**Background**

Families and people in small kitchens in Australia and New Zealand want fresh pancakes without standing at a stove and turning them. We need a countertop electric pancake maker that bakes two round pancakes at once from both sides and counts down the baking time. It is a mid-priced appliance, so cost matters in every piece. We plan 60,000 a year.

**Goals**

- Two pancakes, each at least 110 mm across and 8 to 12 mm thick in the middle. Each place holds at least 80 mL of batter.
- 5 mL of excess batter at each place stays on the baking surface. Drips must never reach live parts.
- Plugging it in starts the heat; there is no switch or temperature setting. Lamps show heating and ready.
- The baking surfaces hold an average of 150 to 200 °C by themselves.
- The timer sets in half minutes up to 10 minutes and sounds at the end.
- One hand opens it, with a finger force of at most 15 N.
- The open lid stays up by itself, and a 3 N push at the handle doesn't tip the press.

**Constraints**

- Supply 220 to 240 V, with at least 1,100 W over that whole range; 10 A plug to AS/NZS 3112.
- Safety to AS/NZS 60335.2.9, with a second cut-off if the heat control fails. The cord withstands a 60 N pull.
- Closed size at most 325 mm long, 250 mm deep and 125 mm high. Mass at most 2.5 kg.
- It is carried shut by its handle, and stored standing on its rear edge with its 1 m cord wound on it.
- With the base held, the open lid withstands a 20 N push backwards at the handle.
- The handle stays touchable in use. Surfaces are cleaned by wiping.

The designer's answer:

**What loads it**

The forces are small and the heat is not. The worst mechanical case is the 20 N push on the open lid. The handle is about 200 mm from the hinge, so the hinge stop sees 4 N·m. Carrying the shut press hangs at most its own weight, about 19 N, on whatever holds the lid. The plates run near 190 °C, a few millimetres from plastic shells, wiring and a timer.

**Two wells side by side**

One well behind the other would make a narrow press. But two 110 mm wells take 220 of the 250 mm depth, and leave 30 mm for rims, hinge, latch and handle. Side by side, I can afford wells 130 mm across in plates of 285 × 160 mm.

Each well is 7.4 mm deep and holds about 94 mL. Round both runs a moat inside a 2 mm lip. It has some 11,500 mm² at 1.7 mm below the rims, or about 19 mL for spills.

**A fixed hinge sets the thickness**

A floating hinge lets the lid ride up on the batter, so the thickness follows the pour. I fix the axis instead and let the plates' lips stop the lid. The room above the well floor is then 9.7 mm.

A fixed hinge punishes small errors. If the lips met all round, an axis 0.3 mm low would make them touch first at the rear, about 10 mm from the hinge, and hold the front open by about 5 mm. So I relieve the upper lip by 0.8 mm behind y = -40. The same error now lifts the front by 0.3 × 40/130 = 0.09 mm. Steam leaves through the relief.

The knuckles are cast on the plates, so the hinge load stays in metal. One 4 mm rod of hardened 420 stainless steel joins them, held by a spring pin that passes through a groove in the rod and can be driven out.

**Keeping the open lid up**

The lid stops at 97°, just past upright. Lugs on the upper plate land on tails of the lower one, 14 mm from the axis, with 4,000/(2 × 14) = 143 N each. At a lug's root, 9 mm lower, the section is 8.5 × 5.5 mm and bends at 30 MPa. The contact overhangs the root and adds twist, about 20 MPa. If one lug lands alone, both double, to some 90 MPa together, but the alloy yields at about 160 MPa.

Feet right under the hinge would make the open press easier to tip. I put the rear pair on heels, 10.5 mm behind the axis. The heels end at y = 108, and two horns on the lid reach the same plane, so the press also stands on them in storage.

**A latch that gives 0.8 mm**

Rising batter lifts an unlatched lid. A sprung tongue in the lid hooks 1.9 mm under a ledge in the base. The hook sits 0.8 mm below the ledge, so it snaps in freely; with the lid risen that far, the thickness is still no more than about 10.4 mm.

The spring has 0.6 mm wire and seven active coils, and gives about 1.9 N/mm. Compressed from 17.5 to 14 mm, it pushes with 6.7 N at 7 mm from the pivot. The button presses 7.75 mm from the pivot, so it starts at 6 N and ends near 10 N after 2.2 mm.

A pull on the hook acts about 1.6 mm behind the pivot and tends to open it. The spring alone resists 6.7 × 7/1.55 = 30 N, or 19 N if the load sits at the hook's tip, 2.5 mm behind the pivot. The hinge carries part of the press's weight, so both are enough.

**Heat and its two guards**

Each plate has a 700 W sheathed heater, held to ± 5%, for 5.8 A in all at 240 V. Two of 650 W would fall 8 W short of the 1,100 W at 220 V. One thermostat for both plates would save parts, but it can't feel the other plate when the lid is open. A single disc between a plate's wells falls short too. Even with a 650 W heater, I estimate that baking one pancake would take the empty well up to 245 °C for about a minute. That may blow a 240 °C fuse and end a sound press. Each well therefore gets its own 175 °C disc on each plate. A plate's two discs are in series, so the hotter well stops the heat.

A 240 °C thermal fuse sits between the two discs of each plate. The upper plate and the timer are fed from behind the lower fuse, so that fuse cuts off everything.

**Shells that live beside 190 °C**

Thermoplastic shells would be quicker to mould, but creep under hot clamped joints. I choose heat-resistant phenolic, good to 180 °C and for minutes to 230 °C. The plates stand 1 mm off the shells on six small pads each. Sheet shields screen lid and electronics. Air enters through 24 slots in the bottom and leaves under the hinge.

The grip is a bridge, about 20 mm above the lid's front crease, so air passes between it and the lid.

**Batter, mains and the timer**

The lower plate laps 4 mm over the shell's opening, with a 0.5 mm dam beneath. The catch pocket has to be open at the top, so it drains through a spout and a pipe to the bench. The power board lies in the front trough, where the flange of the steel shield screens it. The control board sits behind the front wall, with a two-digit display, two lamps and a switch under each key.

The cord winds round a tub under the base. One turn is about 615 mm, so 1 m takes under two turns. The space for them is 19 mm high at the sides and 12.5 mm over the heels' ribs, where the turns can lie side by side. A toothed clamp bends the cord over a saddle.

**Making 60,000 a year**

- **Plates:** A380, pressure die-cast, which gives wells, knuckles and bosses in one shot. They need 2.5 mm walls and draft. They are then drilled, tapped and PTFE-coated. The heater's channel walls are staked over the sheath at four places.
- **Shells and cover:** compression-moulded with 3 mm walls in the shells and 2.5 mm in the cover. The base shell needs one slide for the panel. Both shells are sprayed silver.
- **Latch and surround:** moulded PPS-GF40, as they sit by the hot plate. The button is PA6-GF30.
- **Panel:** plated ABS bezel, polycarbonate keys, die-cut film.
- **Shields and clips:** stamped. One clip blank does three jobs in six places.

Heaters, thermostats, fuses, terminal block, cord with plug, pins, feet and screws are bought.

**Order of assembly**

1. Stake the heaters in the coated plates; add thermostats, fuses and earth lugs.
2. Build latch and shield into the lid shell, hook in the upper plate and drive its two rear screws.
3. Join the plates with the rod and its pin; clip the wire guard.
4. Fit panel and control board in the base shell, and set it on the upturned lower plate.
5. Screw on the base shield.
6. Wire the bottom cover while it stands open, then close it with four screws.

**Check against the brief**

- Pancake size: met, 130 mm at the rim and 9.7 to 10.1 mm thick in the middle.
- Batter: met, 94 mL. Spill: met, 19 mL against 10. Drips kept from live parts: to be tested.
- Heat on plugging in: met by the circuit. Lamps: to be tested, as they need firmware.
- Surface temperature: to be tested. Baking a single pancake must show the discs' setting, and that the fuses survive it. It will take longer than baking two, and the second disc on each plate costs money.
- Timer: to be tested, as its circuit, buzzer and firmware are still to be designed. It doesn't cut off the heat.
- Opening force: met, 6 to 10 N against 15 N, which leaves 5 N for friction.
- Open lid: rests at 97°. Tipping is to be tested; I estimate 4 N at the grip. A lid thrown back hard can still rock the base. The heels, and the horns with them, must reach further back; how far has to be tested with a thrown lid, and it costs some of the 28 mm of depth still free.
- Power: met. With both heaters 5% low, 1,330 × (220/240)² = 1,118 W.
- Plug: met. Second cut-off: fitted, to be tested. Safety standard and 60 N cord pull: to be tested.
- Size: met, 293 × 222 × 111 mm. Mass: met, about 1.9 kg.
- Carrying: the latch holds by the sum above; the path from handle to clips is to be tested. Rear-edge storage: met, as the weight lies between heels and horns, some 75 mm apart. Cord store: still open, as the plug has no holder. The cover must get one, and then be tested with the cord wound on.
- 20 N push: the lugs hold by the sum above; the rest of the path, from handle to clips, is to be tested.
- Handle temperature: to be tested. Wiping: met for the coated baking faces; **missed** in the catch pocket and its drain, which are hard to reach. Would the buyer accept a brush for these two?
- Cost: not costed. The 38 screws are the first place to save.

One limit is **missed** where phenolic pads and bosses touch the plates: 190 °C against 180 °C for long use. They need a compound good for more than 190 °C, or heat-insulating pieces between. The base shell is also held without preload, so its play must be worked out from the tolerances. Both then need checking on a sample.

I haven't yet put the longer heels and horns, the cure for the hot phenolic or the plug's holder into the model below. They hold up its release, and so does the buyer's answer about the brush.

design.py (build123d, millimetres) builds the pieces and their assembly, and ends with product, the parts list, where each made piece names the folder of its shop programs. Its other words: bodies: what moves as one, the first standing still; joins: how the copies of a body hold; joints: a tree, each at 0 in the pose drawn; after: joints that move first; holds_by: the pair that keeps a setting, or hand, or load; stops: copies that meet at the end of a range; followers: pushed along until they touch; springs: their two ends; cables: drawn only; order: each copy with the way it comes from, and how far; show: about six seconds of the product at work; prop: only held or worked on; posed: set so for the photo, and falls to its stop; yearly: how many are made in a year; spec: the ratings, loads, sizes and flows of such a product. Part 1 of 2:

FILE: design.py
"""Two-well pancake press with a countdown timer. The lid's pieces are drawn shut; OPEN swings them up."""
import math

from build123d import *


# Plates
PLATE_L, PLATE_W, PLATE_R = 285, 160, 60
SPLIT = 55  # the two plates meet here
PLATE_WALL, LIP_W, LIP_H, CAST_DRAFT = 2.5, 2, 2, 4
LEDGE_Z, UPPER_BACK = SPLIT - LIP_H - PLATE_WALL, SPLIT + LIP_H + PLATE_WALL
WELL_X, WELL_R, RIM_W = 67.5, 65, 3
WELL_FLOOR, STEAM_GAP = 47.3, 0.6  # steam passes this gap into the moat
LIP_RELIEF, RELIEF_Y = 0.8, -40  # the lips meet only at the front, far from the hinge; steam leaves behind
LOWER_BACK = WELL_FLOOR - PLATE_WALL
DISH_R = 50

# Hinge
HINGE_Y, HINGE_Z, KNUCKLE_R = 89.5, 54.5, 4.5
BARREL_X, KNUCKLE_X, SEAM = 48, 73, 1
ROD_D, ROD_BORE, ROD_L, ROD_HEAD, ROD_GROOVE = 4, 4.2, 146, (6, 1.5), (3.25, 1.9)
ROD_X = -KNUCKLE_X - 0.7  # its head stops at the left knuckle
KEEPER_X, KEEPER_Y, KEEPER_D, KEEPER_L = -59, -2.65, 2, 6  # pin that passes through the rod's groove
LID_ANGLE, LID_MAX = 39, 97
STOP_X, STOP_L, STOP_R, STOP_T, TAIL_L = 48, 16, 14, 5.5, 18  # opening stops
STAND_Y = 108  # heels on the base and horns on the lid reach this plane, on which the press is stored

# On the plates' backs, with z away from the food
HEATER_D, HEATER_Z, LOOP_X, LOOP_Y, LOOP_R = 6.5, 3.55, 102, 32, 25
HEATER_BEND, HEATER_LIFT, HEATER_COLD, HEATER_END = 30, 12, 11, 22.5  # each end rises off the plate to its pin
CHANNEL_END, BRIDGE, BRIDGE_CORE = 36, (60, 13), (36, 6)
STAKE_X, STAKE_L, STAKE_DEPTH = 58, 36, 0.6  # on the heater's two straights under each well
TALL, SHORT, STAT_BOSS, RUN_OUT = 14, 9, 7.5, 1.1
M4_HOLE, M3_HOLE = (4, 3.3, 9.3), (3, 2.5, 7.3)  # thread, drill, depth
MOUNTS = [(x, y) for y in (-48, 48) for x in (-80, 80)]
LID_HOOKS, LID_SCREWS, SHIELD_SCREWS = [(-66, -48), (66, -48)], [(-60, 69), (60, 69)], [(-80, 0), (80, 0)]
EARTH, PEG_D, PEG_H, PEG_PLAY = (20, 62), 3, 4, 0.7
STATS, STAT_PITCH, STAT_T, STAT_TAB = [(-50, 0), (50, 0)], 24, 0.6, (16, 9.5)  # one on each well, so that an empty one stops the heat
STAT_SCREWS = [(x + side * STAT_PITCH / 2, y) for x, y in STATS for side in (-1, 1)]
FUSE, FUSE_D, FUSE_L, FUSE_H = (-18, 14), 6, 28, 6.4  # between the thermostats; the clip squeezes its sleeve by 0.4
GUARD_X, GUARD_Y, GUARD_D, GUARD_H = 20, 66, 7, 5.65  # the clip springs 0.15 over the wire guard
LINING_D, LINING_OUT = 5.6, 8  # sleeve in the guard, which stands out at both ends
GUARD_Z = (LEDGE_Z - GUARD_H, UPPER_BACK + GUARD_H)
CRADLE_L, CLIP_OFFSET = 14, 9
CLIP_T, CLIP_W, CLIP_REACH, CLIP_TAIL, CLIP_LAP, CLIP_R, CLIP_PLAY = 1, 11, 13, 9.5, 4, 2, 0.3
CLIP_KEY, CLIP_KEY_D = 6, 2.8  # a cast peg in this hole keeps the clip from turning
SHIELD_T, SHIELD_L, SHIELD_Y, SHIELD_R, SHIELD_HOLE = 1, 236, (-64, 60), 40, 4.5
BASE_SHIELD_T, MOUNT_HOLE, WIRE_AT, WIRE_HOLE, WIRE_BORE = 0.5, 5.5, (0, 46), 16, 10
FLANGE_Y, FLANGE_L, FLANGE_ANGLE, FLANGE_R, BEND_R = -56, 24, 35, 12, 1
HOOK_BOSS = TALL + SHIELD_T + CLIP_PLAY
SHIELD_WINDOW = (CLIP_W + 2, CLIP_REACH + CLIP_TAIL + 1, 1)
SHIELD_WINDOWS = [(x, y + (CLIP_TAIL - CLIP_REACH) / 2 + CLIP_LAP + 0.5) for x, y in LID_HOOKS]
LUG_T, LUG_L, WASHER_T = 0.6, 13, 0.8

# Base shell. Plans are (half length, front, rear, front radius, rear radius)
WALL = 3
DRAFT = 3
BASE_PLAN, LEDGE_PLAN = (147.5, -104, 86.5, 80, 66), (144, -92.5, 83, 68, 63)
BASE_Z, SKIRT_Z, APRON_Y = 2, 24.5, (-58, -44)
AIR_GAP, PAD_D, LID_PAD, LAP, DAM_W = 1, 2.6, (6, 1.6), 4, 1.3  # the plates touch the shells only on pads; a dam under the lower one keeps drips out
SHELL_TOP = LEDGE_Z - AIR_GAP
POCKET_W, POCKET_Z, CATCH_Y, CATCH_Z, NICHE_W, NICHE_Z = 24, 41, -82.4, 47.2, 15, 43
DRAIN_Y, SLOT_W, SPOUT, SPOUT_Z, DRAIN_PLAY, DRAIN_T = -81.3, 20, (23, 7), 35.5, 0.7, 1.8  # the pocket drains to the bench
RIB_X, RIB_T, RIB_L, FRONT_RIB_L = 55, 2.5, 8.4, 11
OUTLETS, OUTLET_W, OUTLET_Z = (-44, -36, -28, -20, -12, -4, 4, 36, 44), 4, 40  # air leaves under the hinge

# Control panel, with z out of the front wall
PANEL_Z = 20.75
FASCIA_L, FASCIA_H, FILM = 69, 34.5, 0.5
BEZEL_L, BEZEL_H, BEZEL_T, TRIM, TRIM_H, TRIM_PLAY, PANEL_R = 60, 31, 1.2, 1, 0.4, 0.1, 1.5
KEY_X, KEY_Y, KEY_D, KEY_H, OVAL_W = -22.3, 7.5, 10, 0.9, 13
WINDOW_L, WINDOW_H, WINDOW_R = 25, 22, 2
KEY_STROKE, KEY_PLAY, KEY_SEAT, LENS = 0.3, 0.4, -3.5, (28, 26, 2)
LAMPS, LAMP_RING = [(19.7, 7.2), (19.7, -7.2)], 5.3
BOARD_T, CONTROL_L, CONTROL_H, CONTROL_DEPTH, CONTROL_SCREW_X = 1.6, 77, 28, 9.5, 34.5
CONTROL_SCREWS = (-CONTROL_SCREW_X, CONTROL_SCREW_X)
CONTROL_RIB, PILOT_DEPTH = (10, 35), 6  # each screw has a blind pilot, two diameters from its rib's edges
GATE_W, GATE_ROOM = 4, 1  # the shell is relieved round the stub of the bezel's gate, under the fascia
SWITCH_H, PLUNGER_H, BOARD_R = 3.5, 1.5, 1
DISPLAY, DISPLAY_Y, DIGIT_PITCH, DIGIT_W, DIGIT_H, BAR_W = (20.2, 16, 7), -0.8, 9, 5, 10, 1.3
PILOT, SCREW_HOLE, SMALL_PILOT, SMALL_HOLE, LARGE_PILOT = 2.4, 3.2, 1.8, 2.5, 3  # for tapping screws of 2.9, 2.2 and 3.5 mm

# Bottom cover and what it carries
COVER_T, FLOOR_Z, TROUGH_Y = 2.5, 3, APRON_Y[0]
FLOOR_TOP, POST_Z = FLOOR_Z + COVER_T, LOWER_BACK - TALL - BASE_SHIELD_T
TUB_PLAN, TUNNEL_PLAN, TUNNEL_Z = (100, -42, 81, 18, 18), (96, -70, -25, 4, 4), 19.5
HORN_L, HORN_W, HORNS_Y = 10, 24, (-10, 49)
HEEL_X, HEEL_W, HEEL_L, HEEL_Z = 72, 18, 40, 12
FOOT_D, FEET = 12, [(side * x, y) for x, y in ((80, -89), (HEEL_X, STAND_Y - 8)) for side in (-1, 1)]
VENT, VENTS, VENT_PITCH, VENT_FIELDS = (16, 3), 4, 6, [(x, y) for y in (-75, -15, 45) for x in (-45, 45)]
POWER_AT, POWER_L, POWER_W, POWER_Z, POWER_PITCH = (62, -75), 86, 26, 11, 78  # in the cool front apron
POWER_SCREWS = [(POWER_AT[0] + side * POWER_PITCH / 2, POWER_AT[1]) for side in (-1, 1)]
CORD_X, CORD_Z, CORD_D, GROMMET_D = -20, 13, 6.6, 9.5
BLOCK_Y, BLOCK_Z, BLOCK_PITCH, BLOCK_W, BLOCK_WEB = 28, 11, 12, 16, 3.5
CLAMP_Y, CLAMP_Z, CLAMP_PITCH, CLAMP_T, CLAMP_W = 58, 15.8, 16, 3, 8
TOOTH_L, TOOTH_W, TOOTH_H = 9, 1.8, 1.5  # the clamp's teeth
BLOCK_SCREWS = [(CORD_X + side * BLOCK_PITCH / 2, BLOCK_Y) for side in (-1, 1)]
CLAMP_SCREWS = [(CORD_X + side * CLAMP_PITCH / 2, CLAMP_Y) for side in (-1, 1)]
PLUG_D, PLUG_L, PLUG_AT = 35, 42, (-75, 150)
MAINS_PLUG, POWER_LINK, CONTROL_LINK = (27, 0), (-31.5, 4), (-22, 0)
MAINS_PITCH, LINK_PITCH = 7.92, 2.5  # JST VH with every other pin, and JST XH

# Lid shell
LID_PLAN, RIM_Z, CREASE_Z, SLOPE = (145.5, -88, 84.5, 72, 64), 61, 76, 32
TOP_Z = 85  # the flat top
# Its front from the side to the grip: x, y at the rim, height of the crease, heading of the bevel above it
LID_FRONT = [(145.5, -16, 76, 90), (143, -34.5, 76, 75), (136, -52, 76, 60), (124.5, -67, 76, 45), (110, -78.5, 76, 28), (98, -84, 76, 16), (89, -88, 76.5, 9),
             (82, -93, 80, 4), (76, -99, 85.5, 0), (69.5, -106.5, 93, 0), (63.5, -112.5, 99, 0), (57.5, -115, 101, 0), (50, -115.5, 101.5, 0)]
GRIP_TOP, LEG_FOOT_Y = (-96.5, 111.8), -66
WALL_ARCH, GRIP_ARCH = [(98, 58), (87, 63), (78.5, 69.5), (72, 77), (67, 91), (55, 98)], [(98, 58), (87, 61.5), (77.5, 70), (69.5, 81), (62, 90.5), (53, 93.5)]
HAND_ROOM = [(53, -94), (64, -91.5), (72, -86), (77, -76), (80, -55)]
SCOOP_AT, SCOOP_L, SCOOP_W, SCOOP_Z = (76.5, -92), 8, 4.4, 84  # recess under each leg
GRIP_CORE, GRIP_CORES, GRIP_CORE_PITCH, GRIP_CORE_Y, GRIP_CORE_Z = (26.5, 12.5), 4, 28.5, -104.2, 103.3
WALL_CORE, WALL_CORE_AT = (68, 3.6), (54, -83.5)
HOOD_X, HOOD_Z = 75, 72
STAND_X, STAND_W, STAND_L, STAND_TIP_Z = 80, 8, 45, 80

# Latch: its pieces are drawn about the pivot
PIVOT_Y, PIVOT_Z, PIN_D, PIN_L, LATCH_SWING = -83, 63, 2, 32, 16.5
TONGUE_W, TIP_W, TONGUE_L, TONGUE_Y = 22.6, 18, 20, (-2, 0.4)
HOOK, LID_RISE = 2.1, 0.8
HUB_R, HUB_L, HUB_BORE, PIN_SEAT, FINGER_H = 2.6, 25.2, 2.2, 2.1, 9.2
BUTTON_Y, BUTTON_L, BUTTON_W, BUTTON_R, BUTTON_STROKE = 4.5, 22.5, 8.5, 3, 2.2
COLLAR_L, COLLAR_W, COLLAR_R, COLLAR_H, BUTTON_H = 29.5, 12.5, 4.5, 2, 6
EAR_Z, ARM_X, ARM_W, ARM_L, CHEEK_X, WING_X, LATCH_BAY_Y = (12.2, 13.5), 6.5, 4, 10, 15.4, 24.5, -86.3
SPRING_Z, SPRING_D, SPRING_WIRE, SPRING_L, SPRING_FREE = 7, 5, 0.6, 14, 17.5
WING_T, WING_SCREWS = 2.5, [(-20, 8), (20, 8)]


def tan(degrees):
    return math.tan(math.radians(degrees))


ON_LOWER = Location((0, 0, LOWER_BACK), (0, 180, 0))
ON_UPPER = Location((0, 0, UPPER_BACK))
HINGE = Location((0, HINGE_Y, HINGE_Z))
KEEPER = Location((KEEPER_X, HINGE_Y + KEEPER_Y, LEDGE_Z))
PIVOT = Location((0, PIVOT_Y, PIVOT_Z))
PANEL = Location((0, BASE_PLAN[1] + (PANEL_Z - BASE_Z) * tan(DRAFT), PANEL_Z), (90 - DRAFT, 0, 0))
BEVEL = Plane(Location((0, LID_PLAN[1] - 0.4, CREASE_Z), (SLOPE, 0, 0)))  # the lid's slope under the grip
OPEN = HINGE * Rot(-LID_ANGLE, 0, 0) * HINGE.inverse()
FLIP = Rot(180, 0, 0)
CONTROL_PILOTS = [PANEL * Pos(x, 0, -CONTROL_DEPTH) * FLIP for x in CONTROL_SCREWS]
UP = (Align.CENTER, Align.CENTER, Align.MIN)

# Cradles, each with a clip beside it, and the tapped bosses: (foot, height, hole)
FUSE_SEATS = [back * Pos(*FUSE) for back in (ON_LOWER, ON_UPPER)]
FLATS = (Pos(0, 0, LEDGE_Z - LOWER_BACK) * ON_LOWER, ON_UPPER)  # the backs of the moats
GUARD_SEATS = [flat * Location((-GUARD_X, GUARD_Y, 0), -90) for flat in FLATS]
LOWER_CLIPS, UPPER_CLIPS = ([(seat * Pos(0, -CLIP_OFFSET), SHORT) for seat in seats] for seats in zip(FUSE_SEATS, GUARD_SEATS))
UPPER_CLIPS += [(ON_UPPER * Location((*at, 0), 180), HOOK_BOSS) for at in LID_HOOKS]
LOWER_HOLES, UPPER_HOLES = ([*((back * Pos(*at), STAT_BOSS, M3_HOLE) for at in STAT_SCREWS), (flat * Pos(*EARTH), SHORT, M4_HOLE), *((*clip, M4_HOLE) for clip in clips)]
                            for back, flat, clips in zip((ON_LOWER, ON_UPPER), FLATS, (LOWER_CLIPS, UPPER_CLIPS)))
LOWER_HOLES += [(ON_LOWER * Pos(*at), TALL, M4_HOLE) for at in MOUNTS + SHIELD_SCREWS]
UPPER_HOLES += [(ON_UPPER * Pos(*at), SHORT, M4_HOLE) for at in LID_SCREWS]


def plan(half, front, rear, r_front, r_rear, inset=0):
    """A rounded oblong whose front and rear corners differ."""
    with BuildSketch() as s:
        with Locations((0, (front + rear) / 2)):
            Rectangle(2 * (half - inset), rear - front - 2 * inset)
        fillet(s.vertices().group_by(Axis.Y)[0], r_front - inset)
        fillet(s.vertices().group_by(Axis.Y)[-1], r_rear - inset)
    return s.sketch


def post(d, z0, z1, draft=1):
    """A round boss or core pin, d across at z1, that thickens toward its root at z0."""
    root = d / 2 + abs(z1 - z0) * tan(draft)
    return Solid.make_cone(root, d / 2, abs(z1 - z0), Plane((0, 0, z0), z_dir=(0, 0, z1 - z0)))


def oblong(length, width, r):
    return plan(length / 2, -width / 2, width / 2, r, r)


def plate_plan(inset):
    return oblong(PLATE_L - 2 * inset, PLATE_W - 2 * inset, PLATE_R - inset)


def pads(inset):
    """Six places along a plate's edge."""
    return [*GridLocations(2 * RIB_X, PLATE_W - 2 * inset, 2, 2).local_locations, *(Location((side * (PLATE_L / 2 - inset), 0, 0), 90) for side in (-1, 1))]


def channel(staked):
    """The channel on a plate's back. At four places a punch upsets the tops of its walls over the heater's sheath; the rest stays as cast."""
    r, foot, waist, top = HEATER_D / 2, 5.4, 5.2, 6.6
    with BuildSketch() as section:
        with BuildLine():
            Polyline((0, -0.5), (foot + 0.8, -0.5), (foot + 0.8, 0))
            TangentArc((foot + 0.8, 0), (foot, 0.75), tangent=(-1, 0))
            Line((foot, 0.75), (waist, HEATER_Z))
            Polyline((waist, HEATER_Z), (waist - 0.2, top), (r + 0.15, top), (r, HEATER_Z))
            RadiusArc((r, HEATER_Z), (0, HEATER_Z - r), r)
            mirror(about=Plane.YZ)
        make_face()
    with BuildPart() as p:
        with BuildLine() as run:
            FilletPolyline((0, -LOOP_Y), (LOOP_X, -LOOP_Y), (LOOP_X, LOOP_Y), (CHANNEL_END - 1, LOOP_Y), radius=LOOP_R)
        with BuildSketch(Plane.YZ):
            with Locations((-LOOP_Y, 0)):
                add(section.sketch)
        sweep(path=run.line)
        with BuildSketch():  # draft on its end
            Rectangle(PLATE_L, PLATE_W)
            Rectangle(2 * CHANNEL_END, PLATE_W, align=(Align.CENTER, Align.MIN), mode=Mode.SUBTRACT)
        extrude(amount=top + 1, taper=CAST_DRAFT, mode=Mode.INTERSECT)
        if staked:
            lip = top - STAKE_DEPTH - HEATER_Z
            with Locations((STAKE_X, -LOOP_Y, HEATER_Z), (STAKE_X, LOOP_Y, HEATER_Z)):
                Box(STAKE_L, r + waist, lip, align=UP)
                Cylinder(r, STAKE_L, rotation=(0, 90, 0), mode=Mode.SUBTRACT)
                with Locations((0, 0, lip)):
                    Box(STAKE_L, 2 * foot, top, align=UP, mode=Mode.SUBTRACT)
        mirror(about=Plane.YZ)
    return p.part


def boss(height, thread, *_):
    """Twice its thread across."""
    with BuildPart() as p:
        with BuildSketch(Plane.XZ):
            root = thread + height * tan(2)
            Polygon((0, -0.5), (root + 1, -0.5), (root + 1, 0), (root, 0), (thread, height), (0, height), align=None)
            fillet(vertices().sort_by_distance((root, 0))[0], 0.8)
        revolve()
    return p.part


def clip_key(height):
    """A rib beside a clip's boss, with a peg for the clip's second hole."""
    with BuildPart() as p:
        with BuildSketch(Plane.XY.offset(height)):
            with Locations((0, -CLIP_KEY / 2)):
                SlotCenterToCenter(CLIP_KEY, CLIP_KEY_D, rotation=90)
        extrude(amount=-height - 0.5, taper=-2)
        with Locations((0, -CLIP_KEY)):
            add(post(CLIP_KEY_D - 0.4, height, height + CLIP_T, CAST_DRAFT))
    return p.part


def tapped(height, thread, drill, depth):
    """The room that drill and tap take out of a boss."""
    with BuildPart() as p:
        with BuildSketch(Plane.XZ):
            floor = height - depth
            Polygon((0, height), (0, floor - 0.3 * drill), (drill / 2, floor), (drill / 2, floor + RUN_OUT), (thread / 2, floor + RUN_OUT), (thread / 2, height), align=None)
        revolve()
    return p.part


def cradle(d, height):
    """A bed for something round that lies along x at this height."""
    with BuildPart() as p:
        with BuildSketch():
            Rectangle(CRADLE_L, d + 1)
        extrude(amount=height - 0.3 * d, taper=CAST_DRAFT)
        with Locations((0, 0, height)):
            Cylinder(d / 2, CRADLE_L, rotation=(0, 90, 0), mode=Mode.SUBTRACT)
    return p.part

def make_lower_plate(drilled=True, staked=True):
    rim, shelf = SPLIT - STEAM_GAP / 2, HINGE_Y - ROD_HEAD[0] / 2 - 0.3
    with BuildPart() as p:
        with BuildSketch(Plane.XY.offset(LEDGE_Z)):
            RectangleRounded(PLATE_L, PLATE_W, PLATE_R)
        extrude(amount=SPLIT - LEDGE_Z, taper=CAST_DRAFT)
        fillet(edges().group_by(Axis.Z)[-1], 0.6)
        with BuildSketch(Plane.XY.offset(LEDGE_Z)):  # shelf in front of the hinge
            with BuildLine():
                Polyline((0, PLATE_W / 2 - 3), (KNUCKLE_X + 16, PLATE_W / 2 - 3), (KNUCKLE_X + 16, PLATE_W / 2 - 1))
                RadiusArc((KNUCKLE_X + 16, PLATE_W / 2 - 1), (KNUCKLE_X + 1, shelf), 22)
                Polyline((KNUCKLE_X + 1, shelf), (BARREL_X + SEAM, shelf), (BARREL_X + SEAM, HINGE_Y - KNUCKLE_R - 0.5), (0, HINGE_Y - KNUCKLE_R - 0.5))
                mirror(about=Plane.YZ)
            make_face()
        extrude(amount=3.2, taper=CAST_DRAFT)
        add(moat(SPLIT - LIP_H, SPLIT + 1), mode=Mode.SUBTRACT)
        with BuildPart(mode=Mode.PRIVATE) as well:
            with BuildSketch(Plane.XZ):
                corners = {(WELL_R - 1.5, LOWER_BACK): 6.5, (WELL_R + 1.5, LEDGE_Z): 1, (WELL_R + RIM_W + 0.4, SPLIT - LIP_H): 0.8, (WELL_R + RIM_W, rim): 0.9}
                heel, neck, foot, crest = corners
                Polygon((0, LOWER_BACK), heel, neck, (WELL_R + 5, LEDGE_Z), (WELL_R + 5, SPLIT - LIP_H), foot, crest, (0, rim), align=None)
                for corner, radius in corners.items():
                    fillet(vertices().sort_by_distance(corner)[0], radius)
            revolve()
        with BuildPart(mode=Mode.PRIVATE) as hollow:
            with BuildSketch(Plane.XZ):
                Polygon((0, WELL_FLOOR), (WELL_R - 3, WELL_FLOOR), (WELL_R, rim - 0.6), (WELL_R + 0.8, rim), (WELL_R + 0.8, SPLIT), (0, SPLIT), align=None)
                fillet(vertices().group_by(Axis.Y)[0].sort_by(Axis.X)[-1], 4)
            revolve()
        with BuildSketch(Plane.XY.offset(LOWER_BACK)):  # bridge that carries the heater from well to well
            with Locations((0, -LOOP_Y)):
                Rectangle(*BRIDGE)
        extrude(amount=LEDGE_Z - LOWER_BACK + 1, taper=-CAST_DRAFT)
        with Locations((-WELL_X, 0), (WELL_X, 0)):
            add(well.part)
            add(hollow.part, mode=Mode.SUBTRACT)
        with BuildPart(mode=Mode.PRIVATE) as knuckle:
            foot = KNUCKLE_R + (HINGE_Z - LEDGE_Z) * tan(CAST_DRAFT)
            with BuildSketch(Plane.YZ.offset(BARREL_X + SEAM)):
                with BuildLine():
                    Polyline((-KNUCKLE_R, 0), (-foot, LEDGE_Z - HINGE_Z), (foot, LEDGE_Z - HINGE_Z), (KNUCKLE_R, 0))
                    RadiusArc((KNUCKLE_R, 0), (-KNUCKLE_R, 0), -KNUCKLE_R)
                make_face()
            extrude(amount=KNUCKLE_X - BARREL_X)
            with BuildSketch(Plane.YZ.offset(BARREL_X + SEAM)):  # tail that stops the open lid
                Polygon((0, LEDGE_Z - HINGE_Z), (STOP_R + 0.2, LEDGE_Z - HINGE_Z), (STOP_R, (HINGE_Z + STOP_R - UPPER_BACK) * tan(1) - STOP_R * tan(LID_MAX - 90)), (0, -0.2), align=None)
            extrude(amount=TAIL_L)
            with BuildSketch(Plane.XY.offset(LEDGE_Z - HINGE_Z)):
                with Locations(((BARREL_X + SEAM + KNUCKLE_X + 0.5) / 2, 0)):
                    Rectangle(KNUCKLE_X + 0.5 - BARREL_X - SEAM, 30)
            extrude(amount=10, taper=2, mode=Mode.INTERSECT)
            fillet(faces().sort_by(Axis.X)[-1].edges().sort_by(Axis.Z)[-1], 1.2)
            mirror(about=Plane.YZ)
        add(HINGE * knuckle.part)
        add([ON_LOWER * channel(staked), FUSE_SEATS[0] * cradle(FUSE_D, FUSE_H), GUARD_SEATS[0] * cradle(GUARD_D, GUARD_H)])
        with BuildPart(mode=Mode.SUBTRACT):  # the bridge is cored to two ribs
            with BuildSketch(Plane.XY.offset(LOWER_BACK - HEATER_Z)):
                with Locations((0, -LOOP_Y)):
                    SlotOverall(*BRIDGE_CORE)
            extrude(amount=LEDGE_Z - LOWER_BACK + HEATER_Z, taper=CAST_DRAFT)
            with Locations((-WELL_X, 0), (WELL_X, 0)):
                add(well.part, mode=Mode.SUBTRACT)
        add([foot * boss(height, *hole) for foot, height, hole in LOWER_HOLES])
        add([foot * clip_key(height) for foot, height in LOWER_CLIPS])
        reach = (PLATE_R - LAP - PEG_PLAY - PEG_D / 2) * math.sqrt(2)
        with GridLocations(PLATE_L - 2 * PLATE_R + reach, PLATE_W - 2 * PLATE_R + reach, 2, 2):  # pegs that centre the base shell
            add(post(PEG_D - 0.5, LEDGE_Z, LEDGE_Z - PEG_H, CAST_DRAFT))
        if drilled:
            add([foot * tapped(height, *hole) for foot, height, hole in LOWER_HOLES], mode=Mode.SUBTRACT)
            with Locations(HINGE):
                Cylinder(ROD_BORE / 2, 2 * KNUCKLE_X + 4, rotation=(0, 90, 0), mode=Mode.SUBTRACT)
            with Locations(KEEPER):  # right through, so that the pin can be driven out
                Cylinder(KEEPER_D / 2, 2 * KNUCKLE_R, align=UP, mode=Mode.SUBTRACT)
    return p.part


def moat(floor, mouth):
    """The room inside a plate's lip."""
    with BuildPart() as p:
        with BuildSketch(Plane.XY.offset(min(floor, mouth))):
            RectangleRounded(PLATE_L - 2 * LIP_W, PLATE_W - 2 * LIP_W, PLATE_R - LIP_W)
        extrude(amount=abs(mouth - floor), taper=15)
        fillet(edges().group_by(Axis.Z)[-1], 1)
        if mouth > floor:
            mirror(about=Plane.XY.offset((floor + mouth) / 2), mode=Mode.REPLACE)
    return p.part


def make_upper_plate(drilled=True, staked=True):
    flat, crest, rise = SPLIT + LIP_H, SPLIT + STEAM_GAP / 2, UPPER_BACK - HINGE_Z
    with BuildPart() as p:
        with BuildSketch(Plane.XY.offset(LEDGE_Z)):
            RectangleRounded(PLATE_L, PLATE_W, PLATE_R)
        extrude(amount=SPLIT - LEDGE_Z, taper=CAST_DRAFT)
        fillet(edges().group_by(Axis.Z)[-1], 0.6)
        mirror(about=Plane.XY.offset(SPLIT), mode=Mode.REPLACE)
        add(moat(flat, SPLIT - 1), mode=Mode.SUBTRACT)
        with BuildSketch(Plane((0, RELIEF_Y, SPLIT), (0, 1, 0), (1, 0, 0))):  # relief of the lip
            Polygon((-10, -LIP_RELIEF), (PLATE_W, -LIP_RELIEF), (PLATE_W, LIP_RELIEF), (10, LIP_RELIEF), align=None)
        extrude(amount=PLATE_L, both=True, mode=Mode.SUBTRACT)
        with BuildPart(mode=Mode.PRIVATE) as ring:  # the land round each shallow recess
            with BuildSketch(Plane.XZ):
                with BuildLine():
                    Spline((DISH_R, flat), (WELL_R - 2, crest), tangents=[(1, -0.05), (1, 0)])
                    Line((WELL_R - 2, crest), (WELL_R - 0.5, crest))
                    TangentArc((WELL_R - 0.5, crest), (WELL_R + 1.8, flat), tangent=(1, 0))
                    Line((WELL_R + 1.8, flat), (DISH_R, flat))
                make_face()
            revolve()
        with Locations((-WELL_X, 0), (WELL_X, 0)):
            add(ring.part)
        with BuildPart(mode=Mode.PRIVATE) as barrel:  # the inner knuckle, cored from the back
            web = PLATE_W / 2 - 1 - HINGE_Y
            with BuildSketch(Plane.YZ):
                with BuildLine():
                    Polyline((KNUCKLE_R, 0), (KNUCKLE_R + 0.25, rise), (web, rise), (web, rise - PLATE_WALL), (-KNUCKLE_R - 0.15, rise - PLATE_WALL), (-KNUCKLE_R, 0))
                    RadiusArc((-KNUCKLE_R, 0), (KNUCKLE_R, 0), -KNUCKLE_R)
                make_face()
                fillet(vertices().sort_by_distance((-KNUCKLE_R, rise - PLATE_WALL))[0], 0.8)
            extrude(amount=BARREL_X + 1, both=True)
            with BuildSketch(Plane.XY.offset(rise)):
                Rectangle(2 * BARREL_X + 1, 30)
            extrude(amount=-12, taper=2, mode=Mode.INTERSECT)
            with BuildSketch(Plane.XY.offset(rise)):
                RectangleRounded(2 * BARREL_X - 18, ROD_BORE + 1.4, 1.5)
            extrude(amount=-rise - ROD_BORE / 2 - 0.3, taper=3.5, mode=Mode.SUBTRACT)
            fillet(edges().filter_by_position(Axis.Z, -ROD_BORE / 2 - 0.4, -ROD_BORE / 2 - 0.2).filter_by_position(Axis.X, -BARREL_X + 5, BARREL_X - 5), 0.9)
            with BuildSketch(Plane.XY):  # groove round its middle
                with Locations((0, KNUCKLE_R + 0.4)):
                    RegularPolygon(1.1, 4)
            revolve(axis=Axis.X, revolution_arc=-205, mode=Mode.SUBTRACT)
            with BuildSketch(Plane.XY.offset(rise)):  # lugs that meet the lower plate's tails
                with GridLocations(2 * STOP_X, 0, 2, 1):
                    Rectangle(STOP_L, STOP_T, align=(Align.CENTER, Align.MAX))
            extrude(amount=STOP_R - rise, taper=1)
        add([HINGE * barrel.part, ON_UPPER * channel(staked), FUSE_SEATS[1] * cradle(FUSE_D, FUSE_H), GUARD_SEATS[1] * cradle(GUARD_D, GUARD_H)])
        add([foot * boss(height, *hole) for foot, height, hole in UPPER_HOLES])
        add([foot * clip_key(height) for foot, height in UPPER_CLIPS])
        if drilled:
            add([foot * tapped(height, *hole) for foot, height, hole in UPPER_HOLES], mode=Mode.SUBTRACT)
            with Locations(HINGE):
                Cylinder(ROD_BORE / 2, 2 * KNUCKLE_X, rotation=(0, 90, 0), mode=Mode.SUBTRACT)
    return p.part


def make_hinge_rod():
    """A headed rod, whose groove takes the keeper at any angle."""
    with BuildPart() as p:
        with Locations(Plane.YZ.offset(ROD_X)):
            Cylinder(ROD_D / 2, ROD_L, align=UP)
        chamfer(edges().sort_by(Axis.X)[-1], 0.5)
        with Locations(Plane.YZ.offset(ROD_X - ROD_HEAD[1])):
            Cylinder(ROD_HEAD[0] / 2, ROD_HEAD[1], align=UP)
        fillet(edges().sort_by(Axis.X)[0], 0.5)
        with Locations(Plane.YZ.offset(KEEPER_X)):
            Cylinder(ROD_D, ROD_GROOVE[1], mode=Mode.SUBTRACT)
            Cylinder(ROD_GROOVE[0] / 2, ROD_GROOVE[1])
    return p.part


def base_body(wall=0):
    """The base's outer form, or with a wall the room inside it."""
    with BuildPart() as p:
        with BuildSketch(Plane.XY.offset(BASE_Z)):
            add(plan(*BASE_PLAN, wall))
        extrude(amount=SHELL_TOP - BASE_Z - wall, taper=DRAFT)
        with BuildSketch(Plane.XY.offset(BASE_Z)):  # the 45 degree bevel, which runs out at the sides
            add(plan(*LEDGE_PLAN, 1.4 * wall - (SHELL_TOP - BASE_Z)))
        extrude(amount=SHELL_TOP, taper=45, mode=Mode.INTERSECT)
    return p.part


def under_skirt():
    """All that lies below the base shell's lower edge: the front apron drops lower than the skirt."""
    with BuildPart() as p:
        with BuildSketch(Plane.YZ):
            Polygon((-200, -60), (200, -60), (200, SKIRT_Z), (APRON_Y[1], SKIRT_Z), (APRON_Y[0], BASE_Z), (-200, BASE_Z), align=None)
            fillet(vertices().group_by(Axis.Y)[-1].sort_by(Axis.X)[0], 12)
        extrude(amount=200, both=True)
    return p.part


def panel_openings():
    """Recesses for fascia and bezel, and the window behind them, in the panel's frame."""
    with BuildPart() as p:
        for length, height, depth in ((FASCIA_L + 0.4, FASCIA_H + 0.4, FILM), (BEZEL_L + 0.4, BEZEL_H + 0.4, FILM + BEZEL_T), (BEZEL_L - 2, BEZEL_H - 2.6, WALL + 0.5)):
            with BuildSketch(Plane.XY.offset(-depth)):
                RectangleRounded(length, height, PANEL_R)
            extrude(amount=depth + 3, taper=-DRAFT - 1)
        with BuildSketch(Plane.XY.offset(-FILM - BEZEL_T)):  # room for the stub of the bezel's gate
            with Locations((0, BEZEL_H / 2)):
                RectangleRounded(GATE_W + 2 * GATE_ROOM, 2 * GATE_ROOM, 0.5)
        extrude(amount=BEZEL_T, taper=-DRAFT - 1)
    return p.part


def make_base_shell(drilled=True):
    with BuildPart() as room:
        add(base_body(WALL))
        with BuildSketch(Plane.XY.offset(SHELL_TOP - WALL)):
            add(plate_plan(LAP))
        extrude(amount=WALL + AIR_GAP, taper=1)
        with BuildSketch(Plane.XY.offset(POCKET_Z - 2)):  # round the catch pocket
            with Locations((0, (LEDGE_PLAN[1] - PLATE_W / 2) / 2)):
                Rectangle(POCKET_W + 4, -LEDGE_PLAN[1] - PLATE_W / 2 + 4.8)
        extrude(amount=SHELL_TOP - POCKET_Z + 2, taper=-1, mode=Mode.SUBTRACT)
        with BuildSketch(Plane.XY.offset(SPOUT_Z)):  # its spout
            add(drain_plan())
        extrude(amount=POCKET_Z - SPOUT_Z, taper=-1, mode=Mode.SUBTRACT)
        with BuildSketch(Plane.XY.offset(SKIRT_Z + COVER_T)):  # ribs that the bottom cover bears on
            with Locations((-RIB_X, BASE_PLAN[2] - WALL), (RIB_X, BASE_PLAN[2] - WALL)):
                Rectangle(RIB_T, RIB_L)
            with GridLocations(2 * (BASE_PLAN[0] - WALL), 0, 2, 1):
                Rectangle(RIB_L, RIB_T)
        extrude(amount=SHELL_TOP - SKIRT_Z - COVER_T, taper=-0.6, mode=Mode.SUBTRACT)
        with BuildSketch(Plane.XY.offset(FLOOR_TOP)):
            with Locations((-RIB_X, BASE_PLAN[1] + WALL), (RIB_X, BASE_PLAN[1] + WALL)):
                Rectangle(RIB_T, FRONT_RIB_L)
        extrude(amount=SHELL_TOP - FLOOR_TOP, taper=-0.6, mode=Mode.SUBTRACT)
        with BuildSketch(Plane(PANEL)):  # ribs for the control board
            with Locations(*((x, 12.5) for x in CONTROL_SCREWS)):
                Trapezoid(*CONTROL_RIB, 89.3, rotation=180)
        extrude(amount=-CONTROL_DEPTH, mode=Mode.SUBTRACT)
    with BuildPart() as p:
        add(base_body())
        fillet(edges().filter_by(lambda e: e.bounding_box().min.Z > FLOOR_TOP and e.bounding_box().max.Z < SHELL_TOP - 0.1), 1.2)
        fillet(edges().group_by(Axis.Z)[0], 1)
        with BuildSketch(Plane.XY.offset(SHELL_TOP)):  # dam, and the pads that the lower plate bears on
            add(plate_plan(LAP - DAM_W))
        extrude(amount=AIR_GAP / 2)
        with Locations(*pads(LAP - PAD_D / 2 - 0.2)):
            add(post(PAD_D, SHELL_TOP, LEDGE_Z, DRAFT))
        add(room.part, mode=Mode.SUBTRACT)
        add(under_skirt(), mode=Mode.SUBTRACT)
        add(PANEL * panel_openings(), mode=Mode.SUBTRACT)
        if drilled:
            with Locations(*CONTROL_PILOTS):
                Hole(SMALL_PILOT / 2, PILOT_DEPTH)
        add(catch_pocket(), mode=Mode.SUBTRACT)
        add(under_catch(), mode=Mode.SUBTRACT)
        add(rear_notches(), mode=Mode.SUBTRACT)
    return p.part


def rear_notches():
    """For the wire guard and for air, roofed by the shelf in front of the hinge."""
    with BuildPart() as p:
        for x, z, width in ((GUARD_X, GUARD_Z[0], GUARD_D + 0.8), *((x, OUTLET_Z, OUTLET_W) for x in OUTLETS)):
            with BuildSketch(Plane.XZ.offset(-PLATE_W / 2 + LAP + 1)):
                with Locations((x, z - width / 2)):
                    Trapezoid(width + 0.6, 16, 89, rotation=180, align=(Align.CENTER, Align.MAX))
                fillet(vertices().group_by(Axis.Y)[0], width / 2 - 0.2)
            extrude(amount=-15)
    return p.part


def drain_plan(offset=0):
    with BuildSketch() as s:
        with Locations((0, DRAIN_Y)):
            RectangleRounded(SPOUT[0] + 2 * offset, SPOUT[1] + 2 * offset, 1 + offset)
    return s.sketch


def catch_pocket():
    """The pocket that the tongue enters, in front of a rounded ledge."""
    with BuildPart() as p:
        with BuildSketch(Plane.YZ):
            Polygon((LEDGE_PLAN[1] + 0.6, POCKET_Z), (CATCH_Y - 0.3, POCKET_Z), (CATCH_Y, CATCH_Z), (CATCH_Y + 0.1, SHELL_TOP), (-PLATE_W / 2, SHELL_TOP), (-PLATE_W / 2, SHELL_TOP + 1),
                    (LEDGE_PLAN[1] - 2, SHELL_TOP + 1), (LEDGE_PLAN[1] - 2, SHELL_TOP - 0.7), (LEDGE_PLAN[1] + 0.35, SHELL_TOP - 0.7), align=None)
            fillet(vertices().sort_by_distance((CATCH_Y, SHELL_TOP))[0], 2)
        extrude(amount=POCKET_W, both=True)
        with BuildSketch(Plane.XY.offset(POCKET_Z)):
            Rectangle(POCKET_W - 0.4, 200)
        extrude(amount=12, taper=-1, mode=Mode.INTERSECT)
    return p.part


def under_catch():
    """The hook's room under the ledge and the niche behind it, moulded through the slot that drains the pocket."""
    with BuildPart() as p:
        with BuildSketch(Plane.YZ):
            Polygon((CATCH_Y - 0.8, SPOUT_Z), (CATCH_Y + HOOK + 0.4, SPOUT_Z), (CATCH_Y + HOOK + 0.25, CATCH_Z), (CATCH_Y - 0.1, CATCH_Z), align=None)
        extrude(amount=POCKET_W, both=True)
        with BuildSketch(Plane.XY.offset(SPOUT_Z)):
            Rectangle(SLOT_W, 200)
        extrude(amount=15, taper=1, mode=Mode.INTERSECT)
        with BuildSketch(Plane.XY.offset(SPOUT_Z)):
            with Locations((0, CATCH_Y + HOOK)):
                Rectangle(NICHE_W, 2)
        extrude(amount=NICHE_Z - SPOUT_Z, taper=1)
    return p.part


def cover_body(wall=0):
    """The bottom cover as a solid, or with a wall the room in it: a shelf, a trough for both boards, and a tub that the cord winds round."""
    with BuildPart() as p:
        with BuildSketch(Plane.YZ):
            Polygon((-200, FLOOR_Z + wall), (TROUGH_Y - wall, FLOOR_Z + wall), (TROUGH_Y + 0.5 - wall, SKIRT_Z + wall), (200, SKIRT_Z + wall), (200, 100), (-200, 100), align=None)
        extrude(amount=PLATE_L, both=True)
        with BuildSketch(Plane.XY.offset(FLOOR_Z + wall)):
            add(plan(*TUB_PLAN, wall))
        extrude(amount=SKIRT_Z, taper=-1)
        with BuildSketch(Plane.XY.offset(TUNNEL_Z + wall)):  # between them the cord passes under a lower roof, and the wires over it
            add(plan(*TUNNEL_PLAN, wall))
        extrude(amount=SKIRT_Z, taper=-1)
    return p.part


def drain(wall=0):
    """The bore that takes the pocket's spout down through the floor, or with a wall its pipe."""
    with BuildPart() as p:
        with BuildSketch(Plane.XY.offset(POCKET_Z - 3)):
            add(drain_plan(DRAIN_PLAY + wall))
        extrude(amount=FLOOR_Z + 3 - POCKET_Z, taper=-0.7)
    return p.part

def make_bottom_cover():
    with BuildPart() as p:
        add(cover_body())
        add(cover_body(COVER_T), mode=Mode.SUBTRACT)
        with BuildSketch(Plane.XY.offset(BASE_Z)):
            add(plan(*BASE_PLAN, WALL + 0.3))
        extrude(amount=SKIRT_Z + COVER_T, taper=DRAFT, mode=Mode.INTERSECT)
        with BuildSketch(Plane.XY.offset(FLOOR_Z)):  # horns that keep the wound cord
            with Locations(*((0, y) for y in HORNS_Y)):
                RectangleRounded(2 * (TUB_PLAN[0] + HORN_L), HORN_W, 4)
            with Locations((-HEEL_X, STAND_Y), (HEEL_X, STAND_Y)):  # heels that carry the rear feet behind the hinge
                RectangleRounded(HEEL_W, HEEL_L, 2, align=(Align.CENTER, Align.MAX))
        extrude(amount=COVER_T)
        add(horn_windows(), mode=Mode.SUBTRACT)
        with BuildSketch(Plane.XY.offset(FLOOR_TOP)):  # two ribs along each heel
            with Locations((-HEEL_X, STAND_Y - 1), (HEEL_X, STAND_Y - 1)), GridLocations(HEEL_W - RIB_T - 1, 0, 2, 1):
                RectangleRounded(RIB_T, STAND_Y - MOUNTS[-1][1], 1, align=(Align.CENTER, Align.MAX))
        extrude(amount=HEEL_Z - FLOOR_TOP, taper=1)
        add(drain(DRAIN_T))
        add(drain(), mode=Mode.SUBTRACT)
        for x, y in MOUNTS:
            with Locations((x, y)):
                add(post(14, FLOOR_TOP if y > 0 else TUNNEL_Z + COVER_T, POST_Z))
                add(post(9, FLOOR_Z, POST_Z - COVER_T), mode=Mode.SUBTRACT)
        with Locations(*((x, y, POST_Z) for x, y in MOUNTS)):
            Hole(SHIELD_HOLE / 2)
        with BuildSketch(Plane.XY.offset(FLOOR_TOP)):  # saddle under the cord
            with Locations((CORD_X, CLAMP_Y)):
                Rectangle(CLAMP_PITCH, 3)
        extrude(amount=CORD_Z - CORD_D / 2 + 0.5 - FLOOR_TOP, taper=1)
        for spots, top, pilot in ((POWER_SCREWS, POWER_Z, SMALL_PILOT), (BLOCK_SCREWS, BLOCK_Z, PILOT), (CLAMP_SCREWS, CLAMP_Z, PILOT)):
            with Locations(*spots):
                add(post(6.5, FLOOR_TOP, top))
                add(post(pilot, top, FLOOR_Z + 1.1, 0.5), mode=Mode.SUBTRACT)
        with BuildSketch(Plane.XY.offset(FLOOR_Z)):  # vents
            with Locations(*VENT_FIELDS), GridLocations(VENT_PITCH, 0, VENTS, 1):
                SlotOverall(*VENT, rotation=90)
        extrude(amount=COVER_T, mode=Mode.SUBTRACT)
        with BuildSketch(Plane.XY.offset(FLOOR_Z)):  # sockets of the feet
            with Locations(*FEET):
                Circle(FOOT_D / 2 + 1.6)
                Circle(FOOT_D / 2 + 0.2, mode=Mode.SUBTRACT)
        extrude(amount=-0.8)
        with Locations(Location((CORD_X, TUB_PLAN[2], CORD_Z), (90, 0, 0))):
            Cylinder(GROMMET_D / 2, 3 * COVER_T, mode=Mode.SUBTRACT)
    return p.part


def horn_windows():
    """The openings through which the mould forms the tops of the cord horns and heels."""
    with BuildPart() as p:
        with BuildSketch(Plane.XY.offset(FLOOR_TOP)):
            with Locations(*((0, y) for y in HORNS_Y)), GridLocations(2 * TUB_PLAN[0] + HORN_L + 0.3, 0, 2, 1):
                Rectangle(HORN_L + 0.3, HORN_W + 0.6)
            with Locations((-HEEL_X, TUB_PLAN[2]), (HEEL_X, TUB_PLAN[2])):
                Rectangle(HEEL_W + 0.6, STAND_Y - TUB_PLAN[2] + 0.3, align=(Align.CENTER, Align.MIN))
        extrude(amount=SKIRT_Z, taper=-0.7)
    return p.part


def lid_ring(level):
    """The lid's outline at its rim (0), at its crease (1), at the far edge of its bevel (2) and high above it (3)."""
    half, _, rear, _, r = LID_PLAN

    def spot(x, y, crease, heading):
        reach = (0, 0, 26, 27)[level] + (crease - RIM_Z) * tan(DRAFT) * (level > 0)
        return Vector(x, y, (RIM_Z, crease, crease + 26 * tan(SLOPE), 125)[level]) + Vector(0, reach).rotate(Axis.Z, heading)

    front = [spot(*row) for row in LID_FRONT]
    side, back = spot(half, rear - r, CREASE_Z, 90), spot(half - r, rear, CREASE_Z, 180)
    with BuildLine() as ring:
        Spline(*front, tangents=[(0, -1, 0), (-1, 0, 0)])
        Line(front[0], side)
        TangentArc(side, back, tangent=(0, 1, 0))
        mirror(about=Plane.YZ)
        for end in (front[-1], back):
            Line(end, (-end.X, end.Y, end.Z))
    return ring.wire()


def under_handle(lift=0):
    """The arch under the bridge handle, in front of the lid's wall."""
    with BuildPart() as p:
        for plane, arch in ((Plane(Location((0, BEVEL.origin.Y + CREASE_Z * tan(1), 0), (91, 0, 0))), WALL_ARCH), (Plane.XZ.offset(118), GRIP_ARCH)):
            arch = [(x, z + lift) for x, z in arch]
            with BuildSketch(plane):
                with BuildLine():
                    Spline(*arch, tangents=[(-1, 0.3), (-1, 0)])
                    Polyline(arch[0], (arch[0][0], SPLIT), (0, SPLIT))
                    mirror(about=Plane.YZ)
                    Line(arch[-1], (-arch[-1][0], arch[-1][1]))
                make_face()
        loft(ruled=True)
    return p.part


def behind_handle():
    """The hand's room behind the grip and between the legs, down to the lid's bevel and top."""
    with BuildPart() as p:
        for z, spread in ((CREASE_Z - 2, 0), (GRIP_TOP[1] + 2, 1)):
            points = [(x + spread, y - spread) for x, y in HAND_ROOM]
            with BuildSketch(Plane.XY.offset(z)):
                with BuildLine():
                    Spline(*points, tangents=[(1, 0), (0, 1)])
                    mirror(about=Plane.YZ)
                    for x, y in (points[0], points[-1]):
                        Line((x, y), (-x, y))
                make_face()
        loft(ruled=True)
        with BuildSketch(Plane.YZ):
            crest = BEVEL.origin.Y + (TOP_Z - CREASE_Z) / tan(SLOPE)
            Polygon((crest - 40, TOP_Z - 40 * tan(SLOPE)), (0, RIM_Z), (0, TOP_Z), (crest, TOP_Z), align=None)
        extrude(amount=PLATE_L, both=True, mode=Mode.SUBTRACT)
    return p.part


def lid_room():
    """The room inside the lid shell, round its bosses."""
    seat = UPPER_BACK + TALL + SHIELD_T
    with BuildPart() as p:
        with BuildSketch(Plane.XY.offset(UPPER_BACK)):
            add(plate_plan(1))
            with Locations((0, LATCH_BAY_Y + 6)):
                RectangleRounded(PIN_L + 0.8, 12, 1)  # the latch's bay, which shuts its pin in
        extrude(amount=TOP_Z - WALL - UPPER_BACK, taper=1)
        with BuildSketch(Plane.XY.offset(UPPER_BACK)):
            add(plan(*LID_PLAN, (UPPER_BACK - CREASE_Z + 3.5) / tan(SLOPE) + 0.8))
        extrude(amount=TOP_Z - UPPER_BACK, taper=90 - SLOPE, mode=Mode.INTERSECT)
        with Locations(*MOUNTS):
            add(post(8, TOP_Z, seat), mode=Mode.SUBTRACT)
            add(post(LARGE_PILOT, seat, TOP_Z - 1.4, 0.5))
        with Locations(*((x, PIVOT_Y + y) for x, y in WING_SCREWS)):
            add(post(6, TOP_Z, PIVOT_Z + SPRING_Z + WING_T), mode=Mode.SUBTRACT)
            add(post(PILOT, PIVOT_Z + SPRING_Z + WING_T, TOP_Z - 4, 0.5))
        with Locations(*LID_SCREWS):
            add(post(13.5, TOP_Z, UPPER_BACK + SHORT), mode=Mode.SUBTRACT)
        with BuildSketch(Plane.XY.offset(UPPER_BACK)):  # notches for the opening stops
            with Locations((-STOP_X, HINGE_Y + 1), (STOP_X, HINGE_Y + 1)):
                Rectangle(STOP_L + 1.5, 14.5)
        extrude(amount=HINGE_Z + STOP_R + 0.6 - UPPER_BACK, taper=1.5)
        with BuildSketch(Plane.XY.offset(UPPER_BACK)):  # notch for the wire guard
            with Locations((-GUARD_X, HINGE_Y - 7)):
                Rectangle(GUARD_D + 1, 16)
        extrude(amount=GUARD_H + GUARD_D / 2 + 0.5, taper=1.5)
    return p.part


def handle_cores():
    """Pockets that are moulded from below into the grip, the legs and the front wall."""
    with BuildPart() as p:
        with BuildSketch(Plane.XY.offset(TOP_Z)):
            with Locations((0, GRIP_CORE_Y)), GridLocations(GRIP_CORE_PITCH, 0, GRIP_CORES, 1):
                RectangleRounded(*GRIP_CORE, 2.5)
        extrude(amount=GRIP_TOP[1] - TOP_Z, taper=1)
        split(bisect_by=Plane(Location((0, GRIP_CORE_Y, GRIP_CORE_Z), (SLOPE, 0, 0))), keep=Keep.BOTTOM)
        with BuildSketch(Plane.XY.offset(RIM_Z)):
            with Locations(SCOOP_AT):
                SlotOverall(SCOOP_L, SCOOP_W, rotation=45)
            mirror(about=Plane.YZ)
        extrude(amount=SCOOP_Z - RIM_Z, taper=1)
        with BuildSketch(Plane.XY.offset(UPPER_BACK)):
            with Locations(WALL_CORE_AT):
                SlotOverall(*WALL_CORE)
            mirror(about=Plane.YZ)
        extrude(amount=CREASE_Z - 1 - UPPER_BACK, taper=1)
    return p.part


def stand_horns(under=False):
    """The two horns on the lid's back, or the room under them."""
    tip = STAND_Y + (STAND_TIP_Z - RIM_Z) * tan(DRAFT)
    with BuildPart() as p:
        with BuildSketch(Plane.XY.offset(RIM_Z)):
            with Locations((-STAND_X, tip), (STAND_X, tip)):
                RectangleRounded(STAND_W, STAND_L, 3, align=(Align.CENTER, Align.MAX))
        extrude(amount=TOP_Z - 1 - RIM_Z, taper=DRAFT)
        fillet(edges().group_by(Axis.Z)[-1], 1.2)
        with BuildSketch(Plane.YZ):
            Polygon((HINGE_Y, RIM_Z), (tip + 1, RIM_Z), (tip + 1, STAND_TIP_Z), (STAND_Y - 4, STAND_TIP_Z), align=None)
        extrude(amount=PLATE_L, both=True, mode=Mode.INTERSECT if under else Mode.SUBTRACT)
    return p.part


def make_lid_shell():
    with BuildPart() as p:
        rings = [lid_ring(level) for level in range(4)]
        add(Solid.make_loft(rings, ruled=True))
        fillet(edges().filter_by(lambda e: rings[1].distance_to(e @ 0.5) < 0.05), 2)
        with BuildSketch(Plane.YZ):  # the flat top, and the backs of the handle's legs
            y, z = GRIP_TOP
            Polygon((LEG_FOOT_Y, TOP_Z), (100, TOP_Z), (100, 2 * z - TOP_Z), (2 * y - LEG_FOOT_Y, 2 * z - TOP_Z), align=None)
            fillet(vertices().group_by(Axis.Y)[0].sort_by(Axis.X)[0], 20)
        extrude(amount=PLATE_L, both=True, mode=Mode.SUBTRACT)
        fillet(edges(Select.NEW), 4)
        add(behind_handle(), mode=Mode.SUBTRACT)
        add(under_handle(), mode=Mode.SUBTRACT)
        fillet(edges(Select.NEW).filter_by(lambda e: (e @ 0.5).Y < y and e.length > 40), 1.5)
        fillet(edges().sort_by_distance((0, HAND_ROOM[0][1], WALL_ARCH[-1][1]))[0], 1.5)  # under the fingers
        fillet(edges().sort_by_distance((0, BEVEL.origin.Y, CREASE_Z))[0], 2)  # the crease runs on under the grip
        with BuildPart():  # hood over the hinge
            with BuildSketch(Plane.XY.offset(RIM_Z)):
                with Locations((0, HINGE_Y - 5.6)):
                    Trapezoid(2 * HOOD_X + 24, 10, 40)
                fillet(vertices().group_by(Axis.Y)[-1], 10)
            extrude(amount=HOOD_Z - RIM_Z, taper=DRAFT)
        add(stand_horns())
        with BuildSketch(Plane.XY.offset(RIM_Z)):  # land over the upper plate's edge
            add(plate_plan(-1))
        extrude(amount=UPPER_BACK + AIR_GAP - RIM_Z)
        with BuildSketch(Plane.XY.offset(RIM_Z)):  # pads that the plate bears on
            with Locations(*pads(0)):
                Rectangle(*LID_PAD)
        extrude(amount=UPPER_BACK - RIM_Z)
        add(handle_cores(), mode=Mode.SUBTRACT)
        add(lid_room(), mode=Mode.SUBTRACT)
        add(collar_hole(), mode=Mode.SUBTRACT)
        with Locations(*LID_SCREWS):
            add(post(9, TOP_Z + 1, UPPER_BACK + SHORT + WALL), mode=Mode.SUBTRACT)
        with Locations(*((x, y, TOP_Z) for x, y in LID_SCREWS)):
            Hole(SHIELD_HOLE / 2, TOP_Z - UPPER_BACK)
    return p.part


def button_plan(offset=0):
    with BuildSketch() as s:
        with Locations((0, BUTTON_Y)):
            RectangleRounded(BUTTON_L + 2 * offset, BUTTON_W + 2 * offset, BUTTON_R + offset)
    return s.sketch


def collar_plan(offset=0):
    with BuildSketch() as s:
        with Locations((0, BUTTON_Y)):
            RectangleRounded(COLLAR_L + 2 * offset, COLLAR_W + 2 * offset, COLLAR_R + offset)
    return s.sketch


def collar_hole():
    with BuildPart() as p:
        with BuildSketch(Plane.XY.offset(SPRING_Z + WING_T)):
            add(collar_plan(0.25))
        extrude(amount=20, taper=0.6)
    return PIVOT * p.part


def over_bevel(height):
    """A plane so high above the lid's bevel, in the latch's frame."""
    return Plane(Pos(0, -PIVOT_Y, height - PIVOT_Z) * BEVEL.location)


def make_surround(drilled=True):
    """The button's collar, on a frame that carries the latch and its spring."""
    seat = TONGUE_Y[1] + SPRING_L
    with BuildPart() as p:
        with BuildSketch(Plane.XY.offset(SPRING_Z + WING_T - 1)):
            add(collar_plan())
        extrude(amount=22, taper=0.6)
        split(bisect_by=over_bevel(COLLAR_H), keep=Keep.BOTTOM)
        fillet(faces().sort_by(Axis.Z)[-1].edges(), 1)
        with BuildSketch(Plane.XY.offset(SPRING_Z)) as frame:
            with Locations((0, (seat + 2 - HUB_R) / 2)):
                RectangleRounded(2 * CHEEK_X, seat + 2 + HUB_R, 1)
        extrude(amount=WING_T, taper=1)
        extrude(frame.sketch, amount=-SPRING_Z - HUB_R - 0.2, taper=0.6)
        with BuildSketch(Plane.XY.offset(SPRING_Z)):
            with Locations((0, WING_SCREWS[0][1])):
                RectangleRounded(2 * WING_X, 7, 3)
        extrude(amount=WING_T, taper=1)
        add(surround_room(), mode=Mode.SUBTRACT)
        with Locations(Location((0, seat, SPRING_Z), (90, 0, 0))):
            add(post(SPRING_D - 2 * SPRING_WIRE - 0.4, -0.5, 3))
        with Locations(*((x, y, SPRING_Z + WING_T) for x, y in WING_SCREWS)):
            Hole(1.6, WING_T)
        if drilled:
            Cylinder(PIN_SEAT / 2, 2 * WING_X, rotation=(0, 90, 0), mode=Mode.SUBTRACT)
    return p.part


def surround_room():
    seat, inner = TONGUE_Y[1] + SPRING_L, HUB_L / 2 + 0.3
    with BuildPart() as p:
        with BuildSketch(Plane.YZ):
            back = BUTTON_Y + BUTTON_W / 2
            Polygon((-5, -5), (seat + 0.1, -5), (seat, SPRING_Z), (seat + 0.05, SPRING_Z + WING_T + 1), (back + 0.2, SPRING_Z + WING_T + 1), (back + 0.15, EAR_Z[1]), (-5, EAR_Z[1]), align=None)
        extrude(amount=WING_X, both=True)
        with BuildSketch(Plane.XY.offset(-5)):
            Rectangle(2 * inner + 0.3, 60)
        extrude(amount=25, taper=0.6, mode=Mode.INTERSECT)
        with BuildSketch(Plane.XY.offset(SPRING_Z)):
            add(button_plan(0.35))
        extrude(amount=25, taper=0.6)
    return p.part


def make_button():
    with BuildPart() as p:
        with BuildSketch(Plane.XY.offset(EAR_Z[0])):
            add(button_plan())
        extrude(amount=22, taper=0.6)
        split(bisect_by=over_bevel(BUTTON_H), keep=Keep.BOTTOM)
        fillet(faces().sort_by(Axis.Z)[-1].edges(), 1.2)
        with BuildSketch(Plane.XY.offset(EAR_Z[0])):  # ears that stop under the collar
            with Locations((0, BUTTON_Y)):
                Rectangle(HUB_L - 0.2, 4)
        extrude(amount=EAR_Z[1] - EAR_Z[0])
        with BuildPart(mode=Mode.SUBTRACT):
            with BuildSketch(Plane.XY.offset(EAR_Z[0])):
                add(button_plan(-2))
            extrude(amount=22, taper=1)
            split(bisect_by=over_bevel(BUTTON_H - 2.4), keep=Keep.BOTTOM)
        with BuildPart():  # two legs that press the latch's arms
            with BuildSketch(Plane.XY.offset(EAR_Z[0])):
                with Locations(*((side * ARM_X, BUTTON_Y + BUTTON_W / 2 - 1) for side in (-1, 1))):
                    Rectangle(ARM_W - 0.5, 2)
            extrude(amount=HUB_R - EAR_Z[0], taper=0.6)
            fillet(edges().group_by(Axis.Z)[0].filter_by(Axis.X), 0.85)
    return p.part
